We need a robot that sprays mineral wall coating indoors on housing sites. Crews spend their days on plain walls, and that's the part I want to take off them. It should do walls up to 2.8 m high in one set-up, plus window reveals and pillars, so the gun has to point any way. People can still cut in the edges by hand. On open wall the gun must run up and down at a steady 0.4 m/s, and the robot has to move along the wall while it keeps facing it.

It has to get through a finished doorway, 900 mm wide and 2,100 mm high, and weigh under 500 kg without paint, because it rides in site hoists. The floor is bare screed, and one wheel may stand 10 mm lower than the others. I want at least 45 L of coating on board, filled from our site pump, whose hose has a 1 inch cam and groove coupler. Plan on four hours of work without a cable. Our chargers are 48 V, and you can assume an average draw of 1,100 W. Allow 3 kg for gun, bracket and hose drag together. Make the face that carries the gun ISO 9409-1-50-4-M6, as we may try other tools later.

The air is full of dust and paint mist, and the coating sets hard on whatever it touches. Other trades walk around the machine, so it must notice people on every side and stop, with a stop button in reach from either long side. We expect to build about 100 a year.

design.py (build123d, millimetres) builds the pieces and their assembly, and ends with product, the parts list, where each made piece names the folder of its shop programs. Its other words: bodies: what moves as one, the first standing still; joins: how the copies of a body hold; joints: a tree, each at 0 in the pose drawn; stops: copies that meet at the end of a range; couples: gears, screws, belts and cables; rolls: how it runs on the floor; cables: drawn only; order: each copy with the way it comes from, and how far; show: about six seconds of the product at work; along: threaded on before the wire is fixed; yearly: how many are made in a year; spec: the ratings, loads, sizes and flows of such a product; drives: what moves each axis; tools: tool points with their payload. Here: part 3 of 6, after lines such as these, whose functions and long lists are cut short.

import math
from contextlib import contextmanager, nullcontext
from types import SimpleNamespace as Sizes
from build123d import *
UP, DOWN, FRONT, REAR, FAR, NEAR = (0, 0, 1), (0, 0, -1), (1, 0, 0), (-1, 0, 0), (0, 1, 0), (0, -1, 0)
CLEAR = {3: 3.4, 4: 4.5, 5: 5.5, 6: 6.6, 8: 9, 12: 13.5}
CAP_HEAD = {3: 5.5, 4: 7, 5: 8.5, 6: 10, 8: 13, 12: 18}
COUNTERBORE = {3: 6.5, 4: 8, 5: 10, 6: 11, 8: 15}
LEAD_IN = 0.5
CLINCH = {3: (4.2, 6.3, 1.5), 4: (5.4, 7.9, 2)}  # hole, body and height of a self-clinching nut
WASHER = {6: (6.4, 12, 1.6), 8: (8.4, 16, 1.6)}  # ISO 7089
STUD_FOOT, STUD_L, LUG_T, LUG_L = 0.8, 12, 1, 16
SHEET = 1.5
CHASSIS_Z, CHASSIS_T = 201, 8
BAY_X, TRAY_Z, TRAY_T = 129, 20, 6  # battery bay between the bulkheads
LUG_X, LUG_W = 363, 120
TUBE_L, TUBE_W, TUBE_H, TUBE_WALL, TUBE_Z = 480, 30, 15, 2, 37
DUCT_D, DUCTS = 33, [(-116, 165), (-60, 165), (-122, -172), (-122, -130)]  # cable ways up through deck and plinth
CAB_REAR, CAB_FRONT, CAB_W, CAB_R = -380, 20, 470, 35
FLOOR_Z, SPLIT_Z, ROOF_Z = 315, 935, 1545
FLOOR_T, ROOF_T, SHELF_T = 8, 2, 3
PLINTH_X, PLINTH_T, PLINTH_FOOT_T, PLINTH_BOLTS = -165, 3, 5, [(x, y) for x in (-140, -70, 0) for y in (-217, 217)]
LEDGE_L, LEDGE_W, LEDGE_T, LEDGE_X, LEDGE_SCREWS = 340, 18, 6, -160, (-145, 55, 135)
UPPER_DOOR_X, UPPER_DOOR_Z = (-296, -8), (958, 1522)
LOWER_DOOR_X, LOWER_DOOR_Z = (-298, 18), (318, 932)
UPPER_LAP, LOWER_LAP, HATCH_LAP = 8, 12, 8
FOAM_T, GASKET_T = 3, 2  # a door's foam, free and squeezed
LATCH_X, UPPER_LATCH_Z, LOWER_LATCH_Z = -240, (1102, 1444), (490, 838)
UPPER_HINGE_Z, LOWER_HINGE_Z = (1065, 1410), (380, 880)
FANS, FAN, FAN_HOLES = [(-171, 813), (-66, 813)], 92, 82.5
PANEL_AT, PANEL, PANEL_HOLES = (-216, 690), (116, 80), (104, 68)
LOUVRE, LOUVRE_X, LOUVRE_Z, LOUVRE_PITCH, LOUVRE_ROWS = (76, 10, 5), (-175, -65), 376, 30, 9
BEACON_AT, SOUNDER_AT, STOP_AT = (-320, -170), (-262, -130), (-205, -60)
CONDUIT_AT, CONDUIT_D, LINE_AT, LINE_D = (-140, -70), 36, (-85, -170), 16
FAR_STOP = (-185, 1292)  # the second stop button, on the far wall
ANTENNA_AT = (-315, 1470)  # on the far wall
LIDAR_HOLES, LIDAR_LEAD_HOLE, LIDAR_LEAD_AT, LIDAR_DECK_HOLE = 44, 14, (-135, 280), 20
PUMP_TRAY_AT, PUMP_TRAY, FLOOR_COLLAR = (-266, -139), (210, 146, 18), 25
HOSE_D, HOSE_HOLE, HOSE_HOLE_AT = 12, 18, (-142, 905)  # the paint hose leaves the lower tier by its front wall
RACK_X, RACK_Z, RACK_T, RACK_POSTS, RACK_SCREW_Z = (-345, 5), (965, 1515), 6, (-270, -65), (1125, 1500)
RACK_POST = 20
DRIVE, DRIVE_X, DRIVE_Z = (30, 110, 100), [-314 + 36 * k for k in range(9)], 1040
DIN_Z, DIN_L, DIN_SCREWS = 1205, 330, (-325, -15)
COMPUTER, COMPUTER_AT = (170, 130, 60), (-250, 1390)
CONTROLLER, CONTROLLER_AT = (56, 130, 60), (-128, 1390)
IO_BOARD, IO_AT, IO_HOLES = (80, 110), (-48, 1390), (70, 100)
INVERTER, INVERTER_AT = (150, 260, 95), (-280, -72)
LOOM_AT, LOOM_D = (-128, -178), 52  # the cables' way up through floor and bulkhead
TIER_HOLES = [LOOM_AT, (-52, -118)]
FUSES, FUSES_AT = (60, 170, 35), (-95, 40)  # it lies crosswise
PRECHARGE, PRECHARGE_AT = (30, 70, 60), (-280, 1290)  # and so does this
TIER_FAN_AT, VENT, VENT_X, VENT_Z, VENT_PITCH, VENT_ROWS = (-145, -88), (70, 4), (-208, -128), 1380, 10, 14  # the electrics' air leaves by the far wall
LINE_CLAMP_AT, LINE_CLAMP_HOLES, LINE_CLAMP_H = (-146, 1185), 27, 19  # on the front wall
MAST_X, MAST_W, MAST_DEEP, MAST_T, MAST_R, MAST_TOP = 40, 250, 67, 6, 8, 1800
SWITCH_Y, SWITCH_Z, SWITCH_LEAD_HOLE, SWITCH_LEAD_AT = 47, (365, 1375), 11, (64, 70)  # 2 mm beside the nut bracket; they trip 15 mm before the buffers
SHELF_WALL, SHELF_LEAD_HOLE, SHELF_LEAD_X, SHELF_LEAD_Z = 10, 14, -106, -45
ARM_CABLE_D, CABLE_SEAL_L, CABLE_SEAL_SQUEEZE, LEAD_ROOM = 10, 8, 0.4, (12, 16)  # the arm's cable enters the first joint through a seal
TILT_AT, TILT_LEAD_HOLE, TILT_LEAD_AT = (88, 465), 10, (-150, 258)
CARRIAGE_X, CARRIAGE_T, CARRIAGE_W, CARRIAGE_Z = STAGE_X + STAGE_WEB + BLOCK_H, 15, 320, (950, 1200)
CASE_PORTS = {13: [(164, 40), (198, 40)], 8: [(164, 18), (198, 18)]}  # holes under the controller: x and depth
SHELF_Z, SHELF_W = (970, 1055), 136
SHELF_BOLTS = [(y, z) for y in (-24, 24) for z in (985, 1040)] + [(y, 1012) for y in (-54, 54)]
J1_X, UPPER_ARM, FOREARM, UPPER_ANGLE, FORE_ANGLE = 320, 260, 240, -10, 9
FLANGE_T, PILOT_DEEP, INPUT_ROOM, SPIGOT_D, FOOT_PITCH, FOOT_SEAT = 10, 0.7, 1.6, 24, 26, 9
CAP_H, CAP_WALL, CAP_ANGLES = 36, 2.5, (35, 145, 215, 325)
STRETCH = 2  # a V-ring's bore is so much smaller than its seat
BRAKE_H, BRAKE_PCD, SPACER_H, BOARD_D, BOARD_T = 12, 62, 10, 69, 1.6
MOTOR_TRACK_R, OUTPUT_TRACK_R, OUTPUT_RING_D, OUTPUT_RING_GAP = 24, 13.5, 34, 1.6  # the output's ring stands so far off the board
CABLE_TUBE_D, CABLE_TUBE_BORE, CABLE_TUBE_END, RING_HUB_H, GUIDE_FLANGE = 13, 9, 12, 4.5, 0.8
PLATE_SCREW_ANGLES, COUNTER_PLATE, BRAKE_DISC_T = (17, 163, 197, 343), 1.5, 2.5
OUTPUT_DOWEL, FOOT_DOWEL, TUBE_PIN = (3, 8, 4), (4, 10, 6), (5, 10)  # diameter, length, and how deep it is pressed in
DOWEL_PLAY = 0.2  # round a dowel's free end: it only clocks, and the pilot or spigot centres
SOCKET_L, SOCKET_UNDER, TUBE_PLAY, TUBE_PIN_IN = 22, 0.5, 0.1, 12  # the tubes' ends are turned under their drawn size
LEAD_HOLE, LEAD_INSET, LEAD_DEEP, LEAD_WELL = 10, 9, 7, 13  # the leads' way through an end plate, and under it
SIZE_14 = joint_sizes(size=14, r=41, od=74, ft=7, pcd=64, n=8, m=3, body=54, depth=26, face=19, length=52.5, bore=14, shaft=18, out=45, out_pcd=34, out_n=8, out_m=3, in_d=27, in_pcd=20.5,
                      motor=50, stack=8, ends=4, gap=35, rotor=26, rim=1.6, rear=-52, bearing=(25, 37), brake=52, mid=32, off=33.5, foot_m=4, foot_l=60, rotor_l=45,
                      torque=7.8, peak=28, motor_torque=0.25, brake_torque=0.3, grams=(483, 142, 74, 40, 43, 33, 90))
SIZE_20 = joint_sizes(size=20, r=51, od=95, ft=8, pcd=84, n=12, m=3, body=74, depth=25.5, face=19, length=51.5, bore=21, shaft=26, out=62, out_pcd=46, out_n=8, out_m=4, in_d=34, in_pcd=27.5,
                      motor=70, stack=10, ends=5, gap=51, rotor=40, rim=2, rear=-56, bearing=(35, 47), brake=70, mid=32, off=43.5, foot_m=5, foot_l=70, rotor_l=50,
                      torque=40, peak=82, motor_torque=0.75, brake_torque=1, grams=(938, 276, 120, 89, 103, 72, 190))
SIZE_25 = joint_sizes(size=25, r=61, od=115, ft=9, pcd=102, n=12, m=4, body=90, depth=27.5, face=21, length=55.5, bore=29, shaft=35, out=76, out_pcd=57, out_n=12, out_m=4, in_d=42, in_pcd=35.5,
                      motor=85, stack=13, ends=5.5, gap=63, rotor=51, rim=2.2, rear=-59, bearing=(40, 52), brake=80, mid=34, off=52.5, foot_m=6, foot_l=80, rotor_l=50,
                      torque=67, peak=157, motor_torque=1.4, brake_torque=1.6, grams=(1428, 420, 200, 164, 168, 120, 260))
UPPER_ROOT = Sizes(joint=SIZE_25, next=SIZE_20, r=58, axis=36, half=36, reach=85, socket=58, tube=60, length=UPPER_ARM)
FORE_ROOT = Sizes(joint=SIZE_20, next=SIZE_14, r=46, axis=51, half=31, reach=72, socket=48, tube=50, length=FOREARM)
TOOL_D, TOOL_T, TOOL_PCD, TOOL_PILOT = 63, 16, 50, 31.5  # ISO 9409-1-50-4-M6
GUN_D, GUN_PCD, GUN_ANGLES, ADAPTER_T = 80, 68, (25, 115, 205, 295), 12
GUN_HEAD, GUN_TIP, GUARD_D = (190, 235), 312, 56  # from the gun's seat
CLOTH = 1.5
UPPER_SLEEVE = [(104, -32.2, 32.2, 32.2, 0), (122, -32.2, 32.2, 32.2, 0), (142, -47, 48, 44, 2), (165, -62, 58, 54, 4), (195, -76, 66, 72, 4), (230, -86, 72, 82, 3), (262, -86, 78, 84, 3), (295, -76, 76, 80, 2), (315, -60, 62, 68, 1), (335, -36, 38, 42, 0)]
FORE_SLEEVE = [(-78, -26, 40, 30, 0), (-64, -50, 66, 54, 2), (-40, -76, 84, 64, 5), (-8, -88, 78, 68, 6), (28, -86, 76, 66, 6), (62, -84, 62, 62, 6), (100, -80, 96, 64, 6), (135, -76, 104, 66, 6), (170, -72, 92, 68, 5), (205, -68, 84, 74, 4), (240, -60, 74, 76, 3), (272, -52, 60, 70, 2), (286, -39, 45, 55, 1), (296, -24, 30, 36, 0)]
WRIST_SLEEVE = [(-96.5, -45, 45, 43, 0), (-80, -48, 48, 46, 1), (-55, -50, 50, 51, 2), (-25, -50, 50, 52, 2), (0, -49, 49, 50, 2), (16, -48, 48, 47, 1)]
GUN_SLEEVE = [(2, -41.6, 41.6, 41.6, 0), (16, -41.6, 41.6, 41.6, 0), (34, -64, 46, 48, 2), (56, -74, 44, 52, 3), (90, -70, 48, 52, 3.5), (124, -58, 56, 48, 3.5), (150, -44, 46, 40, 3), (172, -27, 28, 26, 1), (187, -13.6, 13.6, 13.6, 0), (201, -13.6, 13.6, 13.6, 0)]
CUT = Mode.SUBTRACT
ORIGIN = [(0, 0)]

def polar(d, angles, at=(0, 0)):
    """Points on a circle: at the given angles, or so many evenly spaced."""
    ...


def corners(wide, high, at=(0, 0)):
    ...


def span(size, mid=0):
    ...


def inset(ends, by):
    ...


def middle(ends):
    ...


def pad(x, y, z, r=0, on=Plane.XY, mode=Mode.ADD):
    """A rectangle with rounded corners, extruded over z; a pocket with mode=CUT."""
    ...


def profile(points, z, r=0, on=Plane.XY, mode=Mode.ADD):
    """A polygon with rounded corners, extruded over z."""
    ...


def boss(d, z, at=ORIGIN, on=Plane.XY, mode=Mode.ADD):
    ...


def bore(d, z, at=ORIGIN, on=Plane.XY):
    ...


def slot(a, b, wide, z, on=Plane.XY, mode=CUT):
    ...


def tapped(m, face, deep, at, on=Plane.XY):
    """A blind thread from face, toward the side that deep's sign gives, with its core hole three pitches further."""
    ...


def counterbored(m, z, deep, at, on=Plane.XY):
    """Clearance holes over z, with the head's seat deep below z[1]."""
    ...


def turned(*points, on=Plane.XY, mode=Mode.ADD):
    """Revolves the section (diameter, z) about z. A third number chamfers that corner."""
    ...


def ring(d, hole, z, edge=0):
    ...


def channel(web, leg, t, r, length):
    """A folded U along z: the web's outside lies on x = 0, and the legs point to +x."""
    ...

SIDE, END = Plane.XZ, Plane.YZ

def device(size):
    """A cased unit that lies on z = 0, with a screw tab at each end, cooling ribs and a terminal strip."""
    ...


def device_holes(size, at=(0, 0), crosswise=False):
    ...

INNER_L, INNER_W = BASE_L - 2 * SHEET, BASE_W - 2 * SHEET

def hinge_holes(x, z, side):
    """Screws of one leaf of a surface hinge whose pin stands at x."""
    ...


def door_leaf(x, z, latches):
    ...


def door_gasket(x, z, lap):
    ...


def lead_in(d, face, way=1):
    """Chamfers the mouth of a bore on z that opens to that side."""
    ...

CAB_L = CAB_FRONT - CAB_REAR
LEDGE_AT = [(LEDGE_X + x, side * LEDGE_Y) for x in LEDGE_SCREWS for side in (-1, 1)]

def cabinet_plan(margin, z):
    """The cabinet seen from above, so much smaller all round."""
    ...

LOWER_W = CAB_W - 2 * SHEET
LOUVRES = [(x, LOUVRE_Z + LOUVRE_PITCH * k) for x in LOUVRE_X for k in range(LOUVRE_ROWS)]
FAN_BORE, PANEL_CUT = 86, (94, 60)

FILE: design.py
FAN_WINDOW, FAN_WINDOW_R, FAN_WINDOW_PITCH = 21, 2, 24  # the webs between them keep the filter mat out of the fan
FAN_WINDOWS = [(x + i * FAN_WINDOW_PITCH, z + k * FAN_WINDOW_PITCH) for x, z in FANS for i in (-1, 0, 1) for k in (-1, 0, 1)]


def make_lower_door():
    long, wide, high = LOUVRE
    with BuildPart() as hood:  # one louvre, open downward
        for grow, mode in ((SHEET, Mode.ADD), (0, CUT)):
            with BuildPart(mode=mode):
                with BuildSketch(Plane.YZ):
                    Polygon((-wide / 2, -SHEET), (wide / 2, -SHEET), (wide / 2, grow), (-wide / 2, grow + high), align=None)
                extrude(amount=long / 2, both=True)
                with BuildSketch(Plane.XZ):
                    Polygon((-long / 2, -SHEET), (long / 2, -SHEET), (long / 2, grow), (long / 2 - high, grow + high), (high - long / 2, grow + high), (-long / 2, grow), align=None)
                extrude(amount=wide / 2, both=True, mode=Mode.INTERSECT)
    with BuildPart() as door:
        door_leaf(LOWER_DOOR_X, LOWER_DOOR_Z, [(LATCH_X, z) for z in LOWER_LATCH_Z])
        with BuildSketch() as windows:
            with Locations(*FAN_WINDOWS):
                RectangleRounded(FAN_WINDOW, FAN_WINDOW, FAN_WINDOW_R)
        extrude(windows.sketch, SHEET, mode=CUT)
        bore(CLEAR[4], (0, SHEET), [p for at in FANS for p in corners(FAN_HOLES, FAN_HOLES, at)])
        pad(span(PANEL_CUT[0], PANEL_AT[0]), span(PANEL_CUT[1], PANEL_AT[1]), (0, SHEET), mode=CUT)
        bore(CLINCH[3][0], (0, SHEET), corners(*PANEL_HOLES, PANEL_AT))
        with Locations(*LOUVRES):
            Box(long, wide, 3 * SHEET, mode=CUT)
            add(hood.part)
    return door.part


def make_lower_door_gasket():
    return door_gasket(LOWER_DOOR_X, LOWER_DOOR_Z, LOWER_LAP)


LOWER_DOOR_Y = -LOWER_W / 2 - GASKET_T
LOWER_HINGE_AT = (LOWER_DOOR_X[1] + 4, LOWER_DOOR_Y - SHEET / 2)
SHELL_CORNER = (CAB_FRONT - 2 * SHEET, 2 * SHEET - LOWER_W / 2)


def make_barrel_hinge_pin():
    with BuildPart() as half:
        turned((0, -25), (4, -25), (7.6, -20), (7.6, 0), (4.5, 0), (4.5, 14, LEAD_IN), (0, 14))
        pad((3, math.dist(LOWER_HINGE_AT, SHELL_CORNER) - 2 * SHEET), span(2), (-20, -1))  # the rib that is welded on
    return half.part


def make_barrel_hinge_socket():
    with BuildPart() as half:
        turned((4.6, 0), (8, 0), (8, 20), (4, 25), (0, 25), (0, 15), (4.6, 15))
    return half.part


def make_fan():
    """Hangs under z = 0; the rotor is drawn at rest within its frame."""
    with BuildPart() as fan:
        for z in ((-4, 0), (-25, -21)):
            pad(span(FAN), span(FAN), z, 4)
        boss(FAN - 0.4, (-25, 0))
        bore(88, (-25, 0))
        boss(37, (-25, -1))
        for k in range(4):
            with Locations(Rot(0, 0, 90 * k) * Pos(31, 0, -23.5)):
                Box(28, 4, 3)
        for k in range(7):
            with Locations(Rot(0, 0, 360 / 7 * k) * Pos(28.5, 0, -11) * Rot(38, 0, 0)):
                Box(27, 22, 1.2)
        bore(CLEAR[4], (-25, 0), corners(FAN_HOLES, FAN_HOLES))
    return fan.part


def make_fan_grille():
    with BuildPart() as grille:
        pad(span(FAN + 2), span(FAN + 2), (0, 7), 4)
        chamfer(grille.edges().group_by(Axis.Z)[-1], 1.5)
        pad(span(72), span(72), (0, 4), 3, mode=CUT)  # room for the filter mat
        for k in range(12):
            pad(span(70), span(3.4, 6 * k - 33), (0, 7), mode=CUT)
        counterbored(4, (0, 7), 2.5, corners(FAN_HOLES, FAN_HOLES))
    return grille.part


def make_filter_mat():
    with BuildPart() as mat:
        pad(span(72), span(72), (0, 4), 3)
    return mat.part


def make_pump_panel():
    with BuildPart() as panel:
        pad(span(PANEL[0]), span(PANEL[1]), (0, 5), 4)
        pad(span(PANEL_CUT[0] - 1), span(PANEL_CUT[1] - 1), (-24, 0), 2)
        pad((-42, 16), span(44), (4, 5), 2, mode=CUT)  # display
        boss(11, (5, 7), [(33, -16), (33, 0), (33, 16)])  # keys
        bore(CLEAR[3], (0, 5), corners(*PANEL_HOLES))
    return panel.part


# ---------------------------------------------------------------- upper tier
UPPER_H = ROOF_Z - ROOF_T - SPLIT_Z
ROOF_SCREWS = [(x, y + math.copysign(SHEET, y)) for x, y in LEDGE_AT]
RACK_POST_L = UPPER_H - SHELF_T - LEDGE_T
RACK_POST_MID = SPLIT_Z + SHELF_T + RACK_POST_L / 2
BULKHEAD_NUTS = device_holes(INVERTER, INVERTER_AT) + device_holes(FUSES, FUSES_AT, True) + corners(FAN_HOLES, FAN_HOLES, TIER_FAN_AT)
RACK_SCREWS = [(x, z) for x in RACK_POSTS for z in RACK_SCREW_Z]
LINE_CLAMP_SCREWS = polar(LINE_CLAMP_HOLES, 2, LINE_CLAMP_AT)


def make_upper_shell():
    x, z = inset(UPPER_DOOR_X, UPPER_LAP), inset(UPPER_DOOR_Z, UPPER_LAP)
    with BuildPart() as shell:
        channel(CAB_W, CAB_L, SHEET, CAB_R - SHEET, UPPER_H)
        pad((x[0] - CAB_REAR, x[1] - CAB_REAR), (z[0] - SPLIT_Z, z[1] - SPLIT_Z), (0, CAB_W), 5, SIDE, CUT)
        bore(CLINCH[3][0], (0, CAB_W), [(u - CAB_REAR, v - SPLIT_Z) for z in UPPER_HINGE_Z for u, v in hinge_holes(UPPER_DOOR_X[1] + 1, z, 1)], SIDE)
        with BuildSketch(SIDE) as vents:
            with Locations(*[(x - CAB_REAR, VENT_Z + VENT_PITCH * k - SPLIT_Z) for x in VENT_X for k in range(VENT_ROWS)]):
                SlotOverall(*VENT)
        extrude(vents.sketch, CAB_W, dir=FAR, mode=CUT)
        bore(22.3, (-CAB_W, 0), [(u - CAB_REAR, v - SPLIT_Z) for u, v in (FAR_STOP, ANTENNA_AT)], SIDE)
    return shell.part


def make_upper_front():
    with BuildPart() as plate:
        pad(span(CAB_W - 2 * SHEET), (0, UPPER_H), (0, SHEET))
        bore(CLINCH[4][0], (0, SHEET), [(y, z - SPLIT_Z) for y, z in LINE_CLAMP_SCREWS])
    return plate.part


def make_line_clamp():
    with BuildPart() as clamp:  # its two halves are drawn as one
        pad(span(LINE_CLAMP_HOLES + 11), span(16), (0, LINE_CLAMP_H), 2)
        bore(LINE_D, span(16), [(0, LINE_CLAMP_H / 2)], SIDE)
        counterbored(4, (0, LINE_CLAMP_H), 5, polar(LINE_CLAMP_HOLES, 2))
    return clamp.part


def make_tier_bulkhead():
    t = (0, SHELF_T)
    with BuildPart() as plate:
        cabinet_plan(SHEET, t)
        bore(CLEAR[6], t, LEDGE_AT)
        bore(LOOM_D + 7, t, TIER_HOLES)
        bore(CLINCH[4][0], t, BULKHEAD_NUTS)
        for u in range(-36, 37, 9):  # the fan's inlet, slotted against fingers
            pad(span(6, TIER_FAN_AT[0] + u), span(2 * round(math.sqrt((FAN_BORE / 2) ** 2 - u**2)), TIER_FAN_AT[1]), t, 2, mode=CUT)
    return plate.part


def make_roof():
    t = (0, ROOF_T)
    with BuildPart() as roof:
        cabinet_plan(0, t)
        bore(CLEAR[6], t, ROOF_SCREWS)
        bore(22.3, t, [BEACON_AT, SOUNDER_AT, STOP_AT])
        bore(CONDUIT_D + 8, t, [CONDUIT_AT])
        bore(LINE_D + 8, t, [LINE_AT])
    return roof.part


def make_rack_post():
    with BuildPart() as bar:
        pad(span(RACK_POST), span(RACK_POST), span(RACK_POST_L))
        tapped(6, RACK_POST / 2, -12, [(0, z - RACK_POST_MID) for z in RACK_SCREW_Z], SIDE)
    return bar.part


RACK_TAPS = [p for x in DRIVE_X for p in device_holes(DRIVE, (x, DRIVE_Z))] + device_holes(COMPUTER, COMPUTER_AT) + device_holes(CONTROLLER, CONTROLLER_AT) + device_holes(PRECHARGE, PRECHARGE_AT, True)


def make_electrical_plate():
    t = (0, RACK_T)
    with BuildPart() as plate:
        pad(RACK_X, RACK_Z, t, 5)
        bore(CLEAR[6], t, RACK_SCREWS)
        bore(4, t, RACK_TAPS + [(x, DIN_Z) for x in DIN_SCREWS])
        bore(3, t, corners(*IO_HOLES, IO_AT))
        bore(40, t, [FAR_STOP])
    return plate.part


def make_servo_drive():
    with BuildPart() as case:
        device(DRIVE)
    return case.part


def make_computer():
    with BuildPart() as case:
        device(COMPUTER)
    return case.part


def make_motion_controller():
    with BuildPart() as case:
        device(CONTROLLER)
    return case.part


def make_inverter():
    with BuildPart() as case:
        device(INVERTER)
    return case.part


def make_fuse_block():
    with BuildPart() as case:
        device(FUSES)
    return case.part


def make_precharge_unit():
    with BuildPart() as case:
        device(PRECHARGE)
    return case.part


def make_din_rail():
    """Top hat rail 35 x 7.5, EN 60715."""
    half = [(13.5, 0), (13.5, 6.5), (17.5, 6.5), (17.5, 7.5), (12.5, 7.5), (12.5, 1)]
    with BuildPart() as rail:
        profile(half + [(-y, z) for y, z in half[::-1]], span(DIN_L), on=END)
        bore(CLEAR[4], (0, 1), [(x - middle(DIN_SCREWS), 0) for x in DIN_SCREWS])
    return rail.part


def din_module(wide, high, deep):
    with BuildPart() as case:
        pad(span(wide), span(high), (4, deep - 22))
        pad(span(wide), span(45), (4, deep), 1.5)
        pad(span(wide), span(33.8), (4, 7.5), mode=CUT)
        pad(span(wide), span(35), (6.5, 7.5), mode=CUT)
        bore(5, (deep - 28, deep - 22), [(x, side * (high / 2 - 9)) for x in (-wide / 4, wide / 4) for side in (-1, 1)])
    return case.part


DIN_SIZES = {"Main fuse": (44, 90, 76), "Contactor": (58, 90, 96), "Converter": (62, 124, 108), "Safety relay": (45, 100, 108), "Network switch": (46, 110, 92)}


def make_main_fuse():
    return din_module(*DIN_SIZES["Main fuse"])


def make_contactor():
    return din_module(*DIN_SIZES["Contactor"])


def make_converter():
    return din_module(*DIN_SIZES["Converter"])


def make_safety_relay():
    return din_module(*DIN_SIZES["Safety relay"])


def make_network_switch():
    return din_module(*DIN_SIZES["Network switch"])


def make_io_board():
    with BuildPart() as board:
        pad(span(IO_BOARD[0]), span(IO_BOARD[1]), (0, BOARD_T), 3)
        bore(3.2, (0, BOARD_T), corners(*IO_HOLES))
    return board.part


def make_board_spacer():
    with BuildPart() as spacer:
        ring(6, 3.2, (0, SPACER_H))
    return spacer.part


def make_upper_door():
    with BuildPart() as door:
        door_leaf(UPPER_DOOR_X, UPPER_DOOR_Z, [(LATCH_X, z) for z in UPPER_LATCH_Z])
        bore(CLINCH[3][0], (0, SHEET), [p for z in UPPER_HINGE_Z for p in hinge_holes(UPPER_DOOR_X[1] + 1, z, -1)])
    return door.part


def make_upper_door_gasket():
    return door_gasket(UPPER_DOOR_X, UPPER_DOOR_Z, UPPER_LAP)


def panel_dome(d, high):
    """A 22 mm panel lamp or sounder on z = 0."""
    with BuildPart() as dome:
        boss(d, (0, high))
        fillet(dome.edges().group_by(Axis.Z)[-1], min(0.42 * d, high - 7))
        boss(d + 6, (0, 6))
        boss(22, (-30, 0))
    return dome.part


def make_beacon():
    return panel_dome(54, 46)


def make_sounder():
    return panel_dome(44, 28)


def make_antenna():
    with BuildPart() as puck:
        turned((0, -14), (22, -14, LEAD_IN), (22, 0), (48, 0), (46, 16, 3), (0, 16))
    return puck.part


def make_stop_button_body():
    with BuildPart() as body:
        turned((0, -47), (21, -47, 1), (21, -13), (22, -13), (22, 0), (29.5, 0), (29.5, 9, 1), (18.3, 9), (18.3, 2), (0, 2))
    return body.part


def make_stop_button_head():
    with BuildPart() as head:
        boss(40, (15, 30))
        fillet(head.edges().group_by(Axis.Z)[-1], 9)
        boss(18.2, (7, 15))
    return head.part


def grommet(hole, panel):
    with BuildPart() as rubber:
        turned((hole, -panel - 3), (hole + 14, -panel - 3), (hole + 14, -panel), (hole + 7, -panel), (hole + 7, 0), (hole + 16, 0), (hole + 12, 6), (hole, 6))
    return rubber.part


def lead_grommet(hole, panel, collar=1.5):
    inner, outer, lip = hole - 3, hole + 4, 1.5
    with BuildPart() as rubber:
        turned((inner, -panel - lip), (outer, -panel - lip, LEAD_IN), (outer, -panel), (hole, -panel), (hole, 0), (outer, 0), (outer, collar, LEAD_IN), (inner, collar))
    return rubber.part


def make_lidar_grommet():
    return lead_grommet(LIDAR_LEAD_HOLE, PLINTH_T)


def make_switch_grommet():
    return lead_grommet(SWITCH_LEAD_HOLE, MAST_T)


def make_shelf_grommet():
    return lead_grommet(SHELF_LEAD_HOLE, SHELF_WALL)


def make_cable_seal():
    """z = 0 is the mouth of its seat; the rubber is squeezed between the seat and the cable's sheath."""
    body, flange = SHELF_LEAD_HOLE + 2 * CABLE_SEAL_SQUEEZE, SHELF_LEAD_HOLE + 4
    with BuildPart() as rubber:
        turned((ARM_CABLE_D, -CABLE_SEAL_L), (body, -CABLE_SEAL_L, 1), (body, 0), (flange, 0), (flange, 1.5, LEAD_IN), (ARM_CABLE_D, 1.5))
    return rubber.part


def make_floor_grommet():
    return lead_grommet(LOOM_D + 3, FLOOR_T, FLOOR_COLLAR)  # its collar keeps spills out of the battery's bay


def make_tilt_grommet():
    return lead_grommet(TILT_LEAD_HOLE, PLINTH_T)


def make_hose_grommet():
    return lead_grommet(HOSE_HOLE, SHEET)


def make_large_case_grommet():
    return lead_grommet(max(CASE_PORTS), 3)


def make_small_case_grommet():
    return lead_grommet(min(CASE_PORTS), 3)


def make_conduit_grommet():
    return grommet(CONDUIT_D + 1, ROOF_T)


def make_line_grommet():
    return grommet(LINE_D + 1, ROOF_T)


def make_tier_grommet():
    return grommet(LOOM_D, SHELF_T)


# ---------------------------------------------------------------- arm joints
def cap_screws(s):
    return polar(2 * s.r - 18, CAP_ANGLES)


def plate_screws(s):
    return polar(2 * s.r - 18, PLATE_SCREW_ANGLES)


def output_dowel(s):
    """It clocks a flange or link on the reducer's output."""
    return polar(s.out_pcd, [180 + 180 / s.out_n])


def foot_holes(s):
    """The four screws under a joint's housing, as seen on the flange that carries it."""
    return corners(FOOT_PITCH, 2 * s.off)


def lead_way(s):
    """The ends of the slot that takes the motor's leads to the end plate's hole."""
    return (LEAD_INSET - s.r, 0), (4 - s.motor / 2, 0)


def joint_bores(s):
    """Seats of reducer and stator, the way of the motor's leads, and the threads for reducer, end plate and cap."""
    bore(s.od + 1, (0, s.face))
    bore(s.body + 0.02, (-s.depth - 1, 0))
    lead_in(s.body + 0.02, 0)
    bore(s.motor - 1.5, (s.rear, 0))
    bore(s.motor + 0.04, (s.rear, s.stack_z))
    lead_in(s.motor + 0.04, s.rear, -1)
    tapped(s.m, 0, -10, polar(s.pcd, s.n))
    tapped(3, s.rear, 10, cap_screws(s) + plate_screws(s))
    slot(*lead_way(s), LEAD_HOLE, (s.rear, s.rear + LEAD_DEEP))


def joint_housing(s):
    at = [(y, x - s.mid) for x, y in foot_holes(s)]
    with BuildPart() as housing:
        with BuildSketch(Plane.XY.offset(s.rear)) as outline:
            Circle(s.r)
            Rectangle(s.foot, 2 * s.r, align=(Align.MAX, Align.CENTER))
            fillet(outline.vertices().group_by(Axis.X)[0], 3)
        extrude(amount=-s.rear)
        for y, z in at:
            slot((y, z), (1.5 * y, z), CAP_HEAD[s.foot_m] + 2, (FOOT_SEAT, s.r), END)
        bore(CLEAR[s.foot_m], (-s.foot, FOOT_SEAT), at, END)
        boss(2 * s.r, (0, s.face - 2))
        joint_bores(s)
        bore(SPIGOT_D + 0.04, (-s.foot, 3 - s.foot), [(0, -s.mid)], END)
        bore(FOOT_DOWEL[0] + DOWEL_PLAY, (-s.foot, 5 - s.foot), [(-s.off, -s.mid)], END)
        slot((0, -s.mid), (0, s.rear + LEAD_WELL), 9, (-s.foot, 14 - s.foot), END)  # the cable way: foot and end plate seal all round it
        bore(LEAD_HOLE, (s.rear, s.rear + LEAD_WELL), lead_way(s)[:1])
    return housing.part


def make_shoulder_housing():
    return joint_housing(SIZE_25)


def make_elbow_housing():
    return joint_housing(SIZE_20)

def make_wrist_housing():
    return joint_housing(SIZE_14)


SHELF_BACK = CARRIAGE_X + CARRIAGE_T - J1_X
SHELF_POCKET = (SHELF_BACK + 26, -SHELF_W / 2 - 4)
SHELF_ROOM = [(LEAD_INSET - SIZE_25.r, y) for y in span(LEAD_ROOM[1] - LEAD_ROOM[0])]  # here the cable's cores turn down to the end plate
SHELF_ROOM_TOP = SHELF_LEAD_Z + LEAD_ROOM[1] / 2
NOSE_SCREWS = [(y, 990 - SHELF_Z[1]) for y in (-22, 22)]


def make_arm_shelf():
    """Also the housing of the first joint, whose seat is z = 0."""
    s, low = SIZE_25, SHELF_Z[0] - SHELF_Z[1]
    with BuildPart() as shelf:
        with BuildSketch(Plane.XY.offset(low)) as outline:
            with Locations((SHELF_BACK, 0)):
                Rectangle(SHELF_W / 2 + 6 - SHELF_BACK, SHELF_W, align=(Align.MIN, Align.CENTER))
            fillet(outline.vertices().group_by(Axis.X)[-1], 36)
        extrude(amount=-low)
        boss(2 * s.r, (0, s.face - 2))
        bore(2 * s.r + 2, (low, s.rear))
        joint_bores(s)
        pad(SHELF_POCKET, span(SHELF_W - 2 * SHELF_WALL), (low, -12), 12, mode=CUT)
        slot(*SHELF_ROOM, LEAD_ROOM[0], (s.rear, SHELF_ROOM_TOP))
        bore(SHELF_LEAD_HOLE, (SHELF_BACK, LEAD_INSET - s.r), [(0, SHELF_LEAD_Z)], END)  # the cable seal's seat, drilled from the back
        bore(SHELF_LEAD_HOLE, (SHELF_W / 2 - SHELF_WALL - 2, SHELF_W / 2), [(SHELF_LEAD_X, SHELF_LEAD_Z)], SIDE)
        tapped(8, SHELF_BACK, 17, [(y, z - SHELF_Z[1]) for y, z in SHELF_BOLTS], END)
        tapped(4, SHELF_W / 2 + 6, -8, NOSE_SCREWS, END)
    return shelf.part


def make_wall_camera():
    """On the shelf's nose; it looks along z."""
    with BuildPart() as camera:
        pad(span(62), span(38), (0, 22), 5)
        bore(12, (21, 22), [(-8, 0), (8, 0)])
        counterbored(4, (0, 22), 12, [(y, 0) for y, z in NOSE_SCREWS])
    return camera.part


def make_reducer_housing(s):
    with BuildPart() as case:
        turned((s.shaft + 0.9, -s.depth), (s.body, -s.depth, 0.8), (s.body, 0), (s.od, 0), (s.od, s.ft), (s.body, s.ft), (s.body, s.face - 1, 0.8), (s.out + 0.9, s.face - 1), (s.out + 0.9, 2), (s.shaft + 0.9, 2))
        bore(s.m + 0.5, (0, s.ft), polar(s.pcd, s.n))
    return case.part


def make_reducer_output(s):
    with BuildPart() as disc:
        turned((s.shaft + 0.9, 2.3), (s.out, 2.3), (s.out, s.face, 0.2), (s.shaft + 0.9, s.face))
        bore(s.out_m, (s.face - 1.5 * s.out_m, s.face), polar(s.out_pcd, s.out_n))
        bore(OUTPUT_DOWEL[0] - 0.02, (s.face - OUTPUT_DOWEL[2], s.face), output_dowel(s))
    return disc.part


def make_reducer_input(s):
    with BuildPart() as shaft:
        turned((s.bore, s.input), (s.in_d, s.input, 0.3), (s.in_d, -s.depth - 0.4), (s.shaft, -s.depth - 0.4), (s.shaft, s.face + 1, LEAD_IN), (s.bore, s.face + 1))
        bore(3, (s.input, s.input + 4.5), polar(s.in_pcd, 6))
    return shaft.part


def make_stator(s):
    with BuildPart() as stack:
        ring(s.motor, s.gap, (s.stack_z - s.stack, s.stack_z))
    return stack.part


def make_windings(s):
    outer, inner = s.motor - 2 * s.rim, s.gap + 2.6
    with BuildPart() as coils:
        for face, way in ((s.stack_z, 1), (s.stack_z - s.stack, -1)):
            top = face + way * s.ends
            turned((inner, face), (outer, face), (outer, top, 1.2), (inner, top, 1.2))
            with Locations((0, 0, top)):
                with PolarLocations((outer + inner) / 4, 18):
                    Box(outer - inner, 0.9, 1.5 * s.ends, mode=CUT)
    return coils.part


def make_rotor(s):
    with BuildPart() as magnets:
        ring(s.gap - 1.2, s.rotor, (s.stack_z - s.stack - 2, s.stack_z + 2))
    return magnets.part


def make_rotor_shaft(s):
    cup, seat, journal = max(s.in_d + 5, s.rotor + 4), s.rotor - 0.04, s.bearing[0]
    shoulder, end = s.stack_z + 2, s.plate - BRAKE_H + 0.2
    with BuildPart() as shaft:
        turned((s.bore, s.input), (s.in_d + 0.02, s.input), (s.in_d + 0.02, s.input + 3, LEAD_IN), (cup, s.input + 3, 0.3), (cup, shoulder), (seat, shoulder), (seat, s.rear + 2), (journal, s.rear + 2), (journal, end, 0.3), (s.bore, end))
        bore(3.2, (end, s.input), polar(s.in_pcd, 6))
    return shaft.part


def make_end_plate(s):
    seat = s.bearing[1] + 0.02  # the bearing is bonded in with retaining compound
    with BuildPart() as plate:
        turned((s.bearing[1] - 3, s.plate), (2 * s.r, s.plate, 0.3), (2 * s.r, s.rear, 0.3), (s.motor, s.rear), (s.motor, s.rear + 2, LEAD_IN), (seat, s.rear + 2, LEAD_IN), (seat, s.rear - 5.2), (s.bearing[1] - 3, s.rear - 5.2))
        bore(CLEAR[3], (s.plate, s.rear), cap_screws(s) + plate_screws(s))
        bore(3, (s.plate, s.rear + 2), polar(BRAKE_PCD, 3))
        bore(LEAD_HOLE, (s.plate, s.rear), [(LEAD_INSET - s.r, 0)])
    return plate.part


def make_lead_liner():
    with BuildPart() as liner:
        ring(LEAD_HOLE - 0.1, LEAD_HOLE - 1, (0, 7))
    return liner.part


def brake_disc_d(s):
    return min(s.brake - 5, BRAKE_PCD - 7)


def make_brake_body(s):
    """Coil, springs, armature and counter plate in one: the air gap is set by its maker."""
    z, pressed = (s.plate - BRAKE_H, s.plate), s.plate - COUNTER_PLATE
    with BuildPart() as body:
        boss(s.brake, z)
        for ear in polar(BRAKE_PCD, 3):
            slot((0, 0), ear, 7, z, mode=Mode.ADD)
        bore(s.bearing[0] + 7, z)
        bore(brake_disc_d(s) + 1, (pressed - BRAKE_DISC_T - 0.2, pressed))
        bore(3.2, z, polar(BRAKE_PCD, 3))
    return body.part


def brake_spline(s, z, play=0, mode=Mode.ADD):
    with BuildSketch(Plane.XY.offset(z[0])) as outline:
        Circle(s.bearing[0] / 2 + 1.8 + play)
        with PolarLocations(s.bearing[0] / 2 + 1.8, 6):
            Rectangle(2 + 2 * play, 4 + 2 * play)
    extrude(outline.sketch, z[1] - z[0], dir=UP, mode=mode)


def make_brake_hub(s):
    z = (s.plate - BRAKE_H, s.rear - 5)
    with BuildPart() as hub:
        boss(s.bearing[0] + 3.6, z)
        brake_spline(s, (s.plate - 6, s.plate))
        bore(s.bearing[0] + 0.03, z)
    return hub.part


def make_brake_disc(s):
    """It floats on the hub's spline, 0.1 either way."""
    z = span(BRAKE_DISC_T, s.plate - COUNTER_PLATE - 0.1 - BRAKE_DISC_T / 2)
    with BuildPart() as disc:
        boss(brake_disc_d(s), z)
        brake_spline(s, z, 0.04, CUT)
    return disc.part


def make_motor_encoder_ring(s):
    top, hub, track = s.plate - BRAKE_H, s.bearing[0] + 3.6, 2 * MOTOR_TRACK_R
    with BuildPart() as disc:
        turned((s.bore, top), (hub, top), (hub, top - 0.6), (track + 4, top - 0.6), (track + 4, top - 8), (track - 4, top - 8), (track - 4, top - 2.5), (s.bore, top - 2.5))
        bore(3.2, (top - 2.5, top), polar(s.in_pcd, 6))
    return disc.part


def make_output_encoder_ring():
    """Two fine tracks, of 32 and 31 pole pairs: their field dies within a few millimetres."""
    hole, hub = CABLE_TUBE_END + 0.02, CABLE_TUBE_END + 1.6
    with BuildPart() as disc:
        turned((hole, 0), (OUTPUT_RING_D, 0), (OUTPUT_RING_D, 2), (hub, 2), (hub, RING_HUB_H), (hole, RING_HUB_H))
    return disc.part


def board_face(s):
    return s.plate - BRAKE_H - SPACER_H


def make_cable_tube(s):
    """One shoulder seats in the output's flange, the other sets the encoder ring; the rear end runs in the board's bush."""
    rear, ring_seat, shoulder, front = board_face(s) - BOARD_T - GUIDE_FLANGE, board_face(s) + OUTPUT_RING_GAP + RING_HUB_H, s.face + INPUT_ROOM, s.face + 9
    with BuildPart() as tube:
        turned((CABLE_TUBE_BORE, rear), (CABLE_TUBE_END, rear, 0.3), (CABLE_TUBE_END, ring_seat), (CABLE_TUBE_D, ring_seat), (CABLE_TUBE_D, shoulder), (CABLE_TUBE_END, shoulder), (CABLE_TUBE_END, front, 0.3), (CABLE_TUBE_BORE, front))
    return tube.part


def make_tube_bush():
    hole, seat, top = CABLE_TUBE_END + 0.04, BOARD_HOLE + 0.05, BOARD_T + GUIDE_FLANGE
    with BuildPart() as bush:
        turned((hole, 0), (seat, 0, 0.3), (seat, BOARD_T), (BOARD_HOLE + 1.2, BOARD_T), (BOARD_HOLE + 1.2, top), (hole, top))
    return bush.part


def make_lip_seal(s):
    top = s.face - PILOT_DEEP
    with BuildPart() as seal:
        turned((s.body - STRETCH, top - 6.5), (s.body + 6, top - 6.5), (s.body + 6, top - 3), (s.body + 3.5, top - 2.6), (s.body + 8.6, top - 0.4), (s.body + 7.6, top + 0.5), (s.body - STRETCH, top - 2.5))
    return seal.part


def make_cap_o_ring(s):
    with BuildPart() as seal:
        Torus(s.r - 2.6, 0.75)
    return seal.part


def make_joint_cap(s):
    low = s.plate - CAP_H
    with BuildPart() as room:
        boss(2 * (s.r - CAP_WALL), (low + CAP_WALL, s.plate - 4))
        fillet(room.edges().group_by(Axis.Z)[0], 5 - CAP_WALL)
    with BuildPart() as cap:
        boss(2 * s.r, (low, s.plate))
        fillet(cap.edges().group_by(Axis.Z)[0], 5)
        add(room.part, mode=CUT)
        bore(2 * s.r - 9.6, (s.plate - 4, s.plate))
        boss(9.4, (low, s.plate), cap_screws(s))
        bore(CLEAR[3], (low, s.plate), cap_screws(s))
        bore(COUNTERBORE[3], (low, s.plate - 4.5), cap_screws(s))
        turned((2 * s.r - 7.2, s.plate), (2 * s.r - 3.2, s.plate), (2 * s.r - 3.2, s.plate - 1.15), (2 * s.r - 7.2, s.plate - 1.15), mode=CUT)  # O-ring groove
    return cap.part


BOARD_HOLE, BOARD_NOTCH = 14, 11
JOINT_PLUGS = {"power in": (19.2, 0), "power out": (-19.2, 0), "bus in": (20, -8.5), "bus out": (-20, -8.5), "motor": (-2, 29), "brake": (20.5, 8.5)}
BOARD_NOTCHES = cap_screws(SIZE_14) + [(-BOARD_D / 2 + 2, 0)]


def make_joint_board():
    """The side on z = 0 carries the two angle sensors and faces the encoder rings."""
    t = (0, BOARD_T)
    with BuildPart() as board:
        boss(BOARD_D + 2, t)
        bore(BOARD_HOLE, t)
        bore(BOARD_NOTCH, t, [(-x, y) for x, y in BOARD_NOTCHES])
        bore(3.2, t, [(-x, y) for x, y in polar(BRAKE_PCD, 3)])
    return board.part


# ---------------------------------------------------------------- flanges and links: z = 0 lies on the reducer's output
def output_seat(s, top):
    """Pilot over the output, room for the input shaft's end, the seat of the cable tube, and the dowel's hole."""
    bore(s.out + 0.04, (-PILOT_DEEP, 0))
    bore(s.shaft + 2, (0, INPUT_ROOM))
    bore(CABLE_TUBE_END + 0.02, (0, top))
    bore(OUTPUT_DOWEL[0] + DOWEL_PLAY, (0, 5), output_dowel(s))


def foot_seat(s, z):
    """Threads and dowel for the housing that stands on the face z[1]."""
    bore(s.foot_m, z, foot_holes(s))
    bore(FOOT_DOWEL[0] - 0.02, (z[1] - FOOT_DOWEL[2], z[1]), [(0, s.off)])


def output_flange(s):
    with BuildPart() as flange:
        turned((0, -PILOT_DEEP), (2 * s.r, -PILOT_DEEP, 0.3), (2 * s.r, FLANGE_T, LEAD_IN), (SPIGOT_D, FLANGE_T), (SPIGOT_D, FLANGE_T + 2.5, LEAD_IN), (0, FLANGE_T + 2.5))
        output_seat(s, FLANGE_T + 2.5)
        counterbored(s.out_m, (0, FLANGE_T), FLANGE_T - OUTPUT_GRIP[s.out_m], polar(s.out_pcd, s.out_n))
        foot_seat(s, (-PILOT_DEEP, FLANGE_T))
    return flange.part


OUTPUT_GRIP = {3: 6, 4: 4.5}  # under the head of a screw 10 long


def make_shoulder_flange():
    return output_flange(SIZE_25)


def make_wrist_flange():
    return output_flange(SIZE_14)


ROOT_FLOOR = 10.5


def root_cover_screws(link):
    return polar(2 * link.r - 8, (45, 135, 225, 315))


def arm_root(link):
    s, top, socket = link.joint, link.axis + link.half, link.tube - SOCKET_UNDER
    with BuildPart() as root:
        boss(2 * link.r, (-PILOT_DEEP, top))
        with BuildSketch(Plane.XY.offset(max(link.axis - link.half, 0) or -PILOT_DEEP)) as outline:
            Circle(link.r)
            Rectangle(link.reach, 2 * link.half, align=(Align.MIN, Align.CENTER))
            fillet(outline.vertices().filter_by_position(Axis.X, 1, link.r), 12)
            fillet(outline.vertices().group_by(Axis.X)[-1], 3)
        extrude(amount=top - (max(link.axis - link.half, 0) or -PILOT_DEEP))
        bore(2 * link.r - 16, (ROOT_FLOOR, top))
        output_seat(s, ROOT_FLOOR)
        bore(CLEAR[s.out_m], (0, ROOT_FLOOR), polar(s.out_pcd, s.out_n))
        turned((0, link.socket), (socket, link.socket), (socket, link.reach - LEAD_IN), (socket + 2 * LEAD_IN, link.reach), (0, link.reach), on=Plane((0, 0, link.axis), FAR, FRONT), mode=CUT)
        bore(24, (0, link.socket), [(0, link.axis)], END)
        bore(TUBE_PIN[0] - 0.02, span(2 * link.half), [(link.reach - TUBE_PIN_IN, link.axis)], SIDE)
        tapped(3, top, -7, root_cover_screws(link))
    return root.part


def root_cover(link):
    with BuildPart() as cover:
        boss(2 * link.r, (0, 2))
        bore(CLEAR[3], (0, 2), root_cover_screws(link))
    return cover.part


def arm_tube_length(link):
    return link.length - link.next.foot - FLANGE_T - link.socket


def arm_tube(link):
    """The pin holes of both ends are drilled in one jig: they keep the joints' axes parallel."""
    length, end, hole, root = arm_tube_length(link), link.tube - SOCKET_UNDER - TUBE_PLAY, link.tube - 6, link.reach - link.socket
    with BuildPart() as tube:
        turned((hole, 0), (end, 0, LEAD_IN), (end, root + 1), (link.tube, root + 1), (link.tube, length - SOCKET_L - 1), (end, length - SOCKET_L - 1), (end, length, LEAD_IN), (hole, length))
        bore(TUBE_PIN[0] + 0.04, span(link.tube), [(0, root - TUBE_PIN_IN)], SIDE)
        bore(TUBE_PIN[0] + 0.04, span(link.tube), [(0, length - TUBE_PIN_IN)], END)
    return tube.part


def tube_flange(link):
    """z = 0 carries the next housing, and the socket lies below."""
    s, low, socket = link.next, -FLANGE_T - SOCKET_L, link.tube - SOCKET_UNDER
    with BuildPart() as flange:
        turned((16, 2.5, LEAD_IN), (SPIGOT_D, 2.5, LEAD_IN), (SPIGOT_D, 0), (2 * s.r, 0, LEAD_IN), (2 * s.r, -FLANGE_T, LEAD_IN), (link.tube + 12, -FLANGE_T), (link.tube + 12, low, LEAD_IN), (socket, low, LEAD_IN), (socket, -FLANGE_T), (16, -FLANGE_T))
        foot_seat(s, (-FLANGE_T, 0))
        bore(TUBE_PIN[0] - 0.02, span(link.tube + 14), [(0, -FLANGE_T - TUBE_PIN_IN)], END)
    return flange.part


def make_upper_arm_root():
    return arm_root(UPPER_ROOT)


def make_forearm_root():
    return arm_root(FORE_ROOT)


def make_upper_arm_cover():
    return root_cover(UPPER_ROOT)


def make_forearm_cover():
    return root_cover(FORE_ROOT)


def make_upper_arm_tube():
    return arm_tube(UPPER_ROOT)


def make_forearm_tube():
    return arm_tube(FORE_ROOT)


def make_upper_arm_flange():
    return tube_flange(UPPER_ROOT)


def make_forearm_flange():
    return tube_flange(FORE_ROOT)


TOOL_ANGLES = (45, 135, 225, 315)


def make_tool_flange():
    """ISO 9409-1-50-4-M6: four M6 on 50, pilot 31.5 H7, dowel 6."""
    s = SIZE_14
    with BuildPart() as flange:
        turned((0, -PILOT_DEEP), (2 * s.r - 2, -PILOT_DEEP, 0.3), (2 * s.r - 2, TOOL_T - 4, LEAD_IN), (TOOL_D, TOOL_T - 4), (TOOL_D, TOOL_T, LEAD_IN), (TOOL_PILOT + 0.02, TOOL_T, LEAD_IN), (TOOL_PILOT + 0.02, TOOL_T - 5), (0, TOOL_T - 5))
        output_seat(s, TOOL_T)
        counterbored(3, (0, TOOL_T), TOOL_T - OUTPUT_GRIP[3], polar(s.out_pcd, s.out_n))
        tapped(6, TOOL_T, -10, polar(TOOL_PCD, TOOL_ANGLES))
        bore(5.98, (TOOL_T - 7, TOOL_T), [(TOOL_PCD / 2, 0)])
    return flange.part


def make_tool_dowel():
    with BuildPart() as pin:
        turned((0, 0), (6, 0, LEAD_IN), (6, 12, LEAD_IN), (0, 12))
    return pin.part


def make_gun_adapter():
    with BuildPart() as adapter:
        turned((16, -4, LEAD_IN), (TOOL_PILOT - 0.02, -4, LEAD_IN), (TOOL_PILOT - 0.02, 0), (GUN_D, 0, LEAD_IN), (GUN_D, ADAPTER_T, LEAD_IN), (16, ADAPTER_T, LEAD_IN))
        counterbored(6, (0, ADAPTER_T), 7, polar(TOOL_PCD, TOOL_ANGLES))
        bore(6.2, (0, ADAPTER_T), [(TOOL_PCD / 2, 0)])
        bore(5, (0, ADAPTER_T), polar(GUN_PCD, GUN_ANGLES))
    return adapter.part


def make_spray_gun():
    """Solenoid, extension and valve head along z; the hose enters from -x."""
    a, b = GUN_HEAD
    with BuildPart() as gun:
        turned((0, 0), (GUN_D - 2, 0), (GUN_D - 2, 6), (56, 6), (56, 105, 4), (24, 105), (24, a), (34, a), (46, a + 10), (46, b - 14), (30, b), (18, b), (18, b + 14), (26, b + 14), (26, b + 30), (0, b + 30))
        bore(CLEAR[5], (0, 6), polar(GUN_PCD, GUN_ANGLES))
        boss(16, (0, 40), on=Plane((0, 0, a + 26), (0, 1, 0), (-0.8, 0, -0.6)))  # 1/4-18
        nut = b + 30  # 7/8-14 nut, reversible tip, and two guard rings with the fan between them
        turned((0, nut), (22, nut), (22, GUN_TIP - GUARD_D / 2 + 6), (6, GUN_TIP - GUARD_D / 2 + 10), (0, GUN_TIP - GUARD_D / 2 + 10))
        for side in (-1, 1):
            with Locations(Pos(0, side * 8, GUN_TIP) * Rot(90, 0, 0)):
                Torus(GUARD_D / 2 - 5, 5)
    return gun.part


# ---------------------------------------------------------------- sleeve: one section of cloth for each link, parted where the joints turn
def smooth(rows, step):
    """Rows about one step apart over the cloth, on curves that never overshoot the given ones."""
    rates = [[(v - u) / (b[0] - a[0]) for u, v in zip(a, b)] for a, b in zip(rows, rows[1:])]
    slopes = [rates[0], *([2 * p * q / (p + q) if p * q > 0 else 0 for p, q in zip(a, b)] for a, b in zip(rates, rates[1:])), rates[-1]]
    fine, walked = [rows[0]], [0]
    for k in range(len(rows) - 1):
        h = rows[k + 1][0] - rows[k][0]
        for t in [i / 40 for i in range(1, 41)]:
            fine.append([(1 + 2 * t) * (1 - t) ** 2 * a + t * (1 - t) ** 2 * h * p + t * t * (3 - 2 * t) * b + t * t * (t - 1) * h * q for a, b, p, q in zip(rows[k], rows[k + 1], slopes[k], slopes[k + 1])])
            walked.append(walked[-1] + math.dist(fine[-1][:4], fine[-2][:4]))
    count = round(walked[-1] / step)
    return [min(zip(fine, walked), key=lambda row: abs(row[1] - walked[-1] * i / count))[0] for i in range(count + 1)]


def cloth_body(half, wall, skirt):
    """Half of a sleeve along x, rising to +z, with slanting folds; wall: the room inside; skirt: straight sides below z = 0."""
    grid, count, side, rows = [], 28, half.side, smooth(half.rows, 8)
    beyond = lambda end, by: [] if half.shut[end] else [(rows[end][0] + by, *rows[end][1:])]
    for x, low, high, deep, fold in beyond(0, -8) + rows + beyond(-1, 8):
        power = half.full + (1 - half.full) * max(1 - fold, 0) ** 2 * (not half.shut[x > rows[len(rows) // 2][0]])  # the cuffs are round
        section = []
        for k in range(count + 1):
            c, s = math.cos(math.pi * k / count), max(math.sin(math.pi * k / count), 0)
            mix = (abs(c) ** (2 / power) + s ** (2 / power)) ** (-power / 2)
            y = (low + high) / 2 + (high - low) / 2 * c * mix
            wave = math.sin((x + half.slant * y) / 8 + 1.6 * math.sin(y / 31 + x / 57)) + 0.5 * math.sin((x - 1.4 * half.slant * y) / 15)
            section.append(Vector(x, side * y, deep * s * mix + 0.7 * fold * wave * s * s))
        grid.append(section[::side])
    wires = []
    for i, section in enumerate(grid):
        points = []
        for k, point in enumerate(section):
            across = Vector(UP) * (1 if k == 0 else -1) if k in (0, count) else section[k + 1] - section[k - 1]
            normal = across.cross(grid[min(i + 1, len(grid) - 1)][k] - grid[max(i - 1, 0)][k]).normalized()
            flat = Vector(0, normal.Y, normal.Z)
            points.append(point - flat * (wall / flat.length**2))
        a, b = points[0] - Vector(0, 0, skirt), points[-1] - Vector(0, 0, skirt)
        lead = (section[1] - section[0]).length
        rate = lambda k: Vector(0, 0, lead if k == 0 else -lead) if k in (0, count) else (points[k + 1] - points[k - 1]) / 2
        strips = [Edge.make_spline(points[k : k + 3], [rate(k), rate(k + 2)], parameters=[0, 1, 2], scale=False) for k in range(0, count, 2)]
        wires.append(Wire([*strips, Edge.make_line(points[-1], b), Edge.make_line(b, a), Edge.make_line(a, points[0])]))
    return Solid.make_loft(wires)


def sleeve_ends(half, shut, unshut):
    """The sleeve's length, so much shorter at a closed end and at an open one."""
    return [half.rows[end][0] + way * (shut if half.shut[end] else unshut) for end, way in ((0, 1), (-1, -1))]


def sleeve_room(half, skirt):
    """What the cloth is drawn over. Closed ends stop one thickness short, and the top lies flat where it rests on a cap."""
    with BuildPart() as room:
        add(cloth_body(half, CLOTH, skirt))
        pad(sleeve_ends(half, CLOTH, -5), span(400), (-200, half.rests or 200), mode=Mode.INTERSECT)
    return room.part


def sleeve(half):
    with BuildPart() as cloth:
        add(cloth_body(half, 0, half.skirt + 1))
        pad(sleeve_ends(half, -1, 0), span(400), (-half.skirt, half.rests + CLOTH if half.rests else half.window or 200), mode=Mode.INTERSECT)
        add(sleeve_room(half, half.skirt + 2), mode=CUT)
    return cloth.part


def sleeve_half(rows, side, shut, rests=0, window=0, skirt=0, full=0.75, slant=1):
    """rests: the depth of the cap that it lies on; window: the depth at which it is cut open for a joint."""
    return Sizes(rows=rows, side=side, shut=shut, rests=rests, window=window, skirt=skirt, full=full, slant=slant)


UPPER_NEAR = sleeve_half(UPPER_SLEEVE, 1, (False, True), window=48.5)
UPPER_FAR = sleeve_half(UPPER_SLEEVE, -1, (False, True), rests=-SIZE_20.mid - SIZE_20.plate + CAP_H)
FORE_NEAR = sleeve_half(FORE_SLEEVE, 1, (True, True), rests=-SIZE_14.mid - SIZE_14.plate + CAP_H, slant=0.7)
FORE_FAR = sleeve_half(FORE_SLEEVE, -1, (True, True), window=47, slant=0.7)
WRIST_HOOD = sleeve_half(WRIST_SLEEVE, 1, (True, False), skirt=49, full=0.85, slant=0.5)
GUN_NEAR = sleeve_half(GUN_SLEEVE, 1, (False, False), full=0.9, slant=2)
GUN_FAR = sleeve_half(GUN_SLEEVE, -1, (False, False), full=0.9, slant=2)


def make_upper_sleeve_near():
    return sleeve(UPPER_NEAR)


def make_upper_sleeve_far():
    return sleeve(UPPER_FAR)


def make_fore_sleeve_near():
    return sleeve(FORE_NEAR)


def make_fore_sleeve_far():
    return sleeve(FORE_FAR)


def make_wrist_sleeve():
    return sleeve(WRIST_HOOD)


def make_gun_sleeve_near():
    return sleeve(GUN_NEAR)


def make_gun_sleeve_far():
    return sleeve(GUN_FAR)


def cuff_strap(d, wide=7, thick=1.2):
    with BuildPart() as strap:
        ring(d + 2 * thick, d, (0, wide))
    return strap.part


def make_arm_cuff_strap():
    return cuff_strap(2 * UPPER_SLEEVE[0][2])


def make_gun_cuff_strap():
    return cuff_strap(2 * GUN_SLEEVE[-1][2], 2.5, 1)


# ================================================================ where each copy stands, and the order in which it goes in
PIECES, PLACES, BODIES = {}, {}, {"chassis": []}
JOINS, JOINTS, STOPS, COUPLES, DRIVES, CABLES, ORDER = [], [], [], [], [], [], []
benches = [ORDER]
CAP, BUTTON, SUNK, GRUB = ("Cap screw", "ISO4762"), ("Button screw", "ISO7380"), ("Countersunk screw", "ISO10642"), ("Set screw", "ISO4026")
# Every screw of the wheels, lift, arm and pump mounts is set with medium threadlocker.
FLIP = Rot(0, 180, 0)
CROSSWISE = Rot(0, 0, -90)
SIDES = (-1, 1)


def frame(origin, z=UP, x=None):
    return Plane(origin, (FAR if abs(z[0]) > 0.9 else FRONT) if x is None else x, z).location


def point(place, *local):
    return [round(v, 3) for v in (place * Pos(*local)).position]


def heading(place, local=UP):
    return [round(v, 6) for v in (place * Pos(*local)).position - place.position]


def copies(name, places, body):
    places = places if isinstance(places, list) else [places]
    first = len(PLACES.setdefault(name, [])) + 1
    PLACES[name] += places
    names = [f"{name}-{first + k}" for k in range(len(places))]
    BODIES.setdefault(body, []).extend(names)
    return names


def step(names, way=None, travel=80, **how):
    """way: where it comes from, or a list of straight moves from its place outward."""
    way = {} if way is None else {"path": way} if isinstance(way[0], (tuple, list)) else {"from": way, "travel": travel}
    benches[-1].append({"put": names, **way, **how})


def put(name, place, body="chassis", way=None, travel=80, **how):
    """Puts one copy in, along its own z unless another way is given, and returns its name."""
    names = copies(name, place, body)
    step(names, None if "in_place" in how else way or heading(place), travel, **how)
    return names[0]


def put_unit(parts, way, travel=80):
    """Puts in the parts of one bought unit: (name, place, body) each."""
    names = [copies(*part)[0] for part in parts]
    step(names, way, travel)
    return names


@contextmanager
def built_aside(name, way, travel=80):
    benches.append([])
    yield
    steps = benches.pop()
    benches[-1].append({"group": name, "steps": steps})
    step(["@" + name], way, travel)


def screws(kind, d, length, place, at, z=0, body="chassis", flip=False, way=None, travel=None, **how):
    """Screws with their heads on the plane z of the place, above it, or below it if flipped."""
    name = f"{kind[0]} M{d}x{length}"
    PIECES[name] = {"bought": f"{kind[1]} M{d}x{length}"}
    places = [place * Pos(x, y, z) * (FLIP if flip else Pos()) for x, y in at]
    names = copies(name, places, body)
    step(names, way or heading(places[0]), travel or length + 10, **how)
    return names


def join(how, first, *others):
    JOINS.extend([first, other, how] for other in others)


def hinge(name, on, moves, place, **more):
    JOINTS.append({"name": name, "type": "hinge", "on": on, "moves": moves, "at": point(place), "axis": heading(place), **more})


def slide(name, on, moves, place, ends, **more):
    JOINTS.append({"name": name, "type": "slide", "on": on, "moves": moves, "at": point(place), "axis": heading(place), "range": ends, **more})


def stop(joint, at, *between):
    STOPS.append({"joint": joint, "at": at, "between": between})


def drive(joint, by, rated, peak, speed, brake=True):
    DRIVES.append({"joint": joint, "by": by, "rated": rated, "peak": peak, "speed": speed, "brake": brake})


def near(y):
    """The plane at y, seen from the near side."""
    return frame((0, y, 0), NEAR)


def ahead(x):
    """The plane at x, seen from the front."""
    return frame((x, 0, 0), FRONT)


def level(z):
    return Pos(0, 0, z)


def bearing(size, place, inner_body, outer_body, way):
    return put_unit([(f"Bearing {size} inner ring", place, inner_body), (f"Bearing {size} outer ring", place, outer_body)], way)


def end_washer(place, body, length=10):
    put("End washer", place, body, travel=20)
    screws(BUTTON, 5, length, place, ORIGIN, 1.2, body)


def dowel(size, place, body, way=None):
    name = f"Dowel {size[0]}x{size[1]}"
    PIECES[name] = {"bought": f"ISO2338 {size[0]}x{size[1]}"}
    return put(name, place, body, way, 20)


def set_screws(d, length, place, r, body):
    """Two set screws that face each other along the place's x, with their tips at r."""
    for side in SIDES:
        screws(GRUB, d, length, place * Rot(0, side * 90, 0), ORIGIN, r + length, body)


def standard(kind, norm, m, places, body, way=None, travel=20):
    """Nuts or washers, each standing on its place."""
    name = f"{kind} M{m}"
    PIECES[name] = {"bought": f"{norm} M{m}"}
    names = copies(name, places, body)
    step(names, way or heading(places[0]), travel)
    return names


def clinch_nuts(m, sheet, places, body="chassis"):
    join("press", sheet, *standard("Clinch nut", "CLINCH", m, places, body))


def washer_screws(m, length, place, at, body="chassis"):
    standard("Washer", "ISO7089", m, [place * Pos(*p) for p in at], body)
    screws(CAP, m, length, place, at, WASHER[m][2], body)


EARTHS = {}


def fit_earth(name, sheet, place, body="chassis"):
    """A welded stud, left bare of paint, with the lug of one earth lead along the place's x."""
    join("weld", sheet, put("Earth stud", place, body, travel=20))
    put("Earth lug", place * level(STUD_FOOT), body, travel=20)
    standard("Stop nut", "ISO10511", 5, [place * level(STUD_FOOT + LUG_T)], body)
    EARTHS[name] = [point(place, x, 0, STUD_FOOT + 2.4) for x in (LUG_L, LUG_L + 13)]


def fit_device(name, size, place, body="chassis", length=8):
    put(name, place, body)
    screws(CAP, 4, length, place, device_holes(size), 3, body)


# ---------------------------------------------------------------- chassis
def fit_chassis():
    top = put("Chassis top", level(CHASSIS_Z))
    join("weld", top, put("Mast pad", level(CHASSIS_Z - 12), way=DOWN))
    walls = [put("Bulkhead", frame((x, 0, TRAY_Z + TRAY_T), FRONT), way=DOWN) for x in (BAY_X, -BAY_X - CHASSIS_T)]
    join("weld", top, *walls)
    join("weld", put("Battery tray", level(TRAY_Z), way=DOWN), *walls)
    for side in (1, -1):
        turn = Rot(0, 0, 90 - 90 * side)
        lug = put("Pivot lug", turn * frame((LUG_X, 0, TUBE_Z + TUBE_W / 2), FRONT), way=DOWN)
        join("weld", lug, top, put("Bumper tube", turn * frame(((INNER_L - TUBE_H) / 2, 0, TUBE_Z), NEAR, UP), way=DOWN))
    join("glue", top, *[put("Duct liner", Pos(*at, CHASSIS_Z), travel=20) for at in DUCTS])


MODULES, WHEELS = {}, []
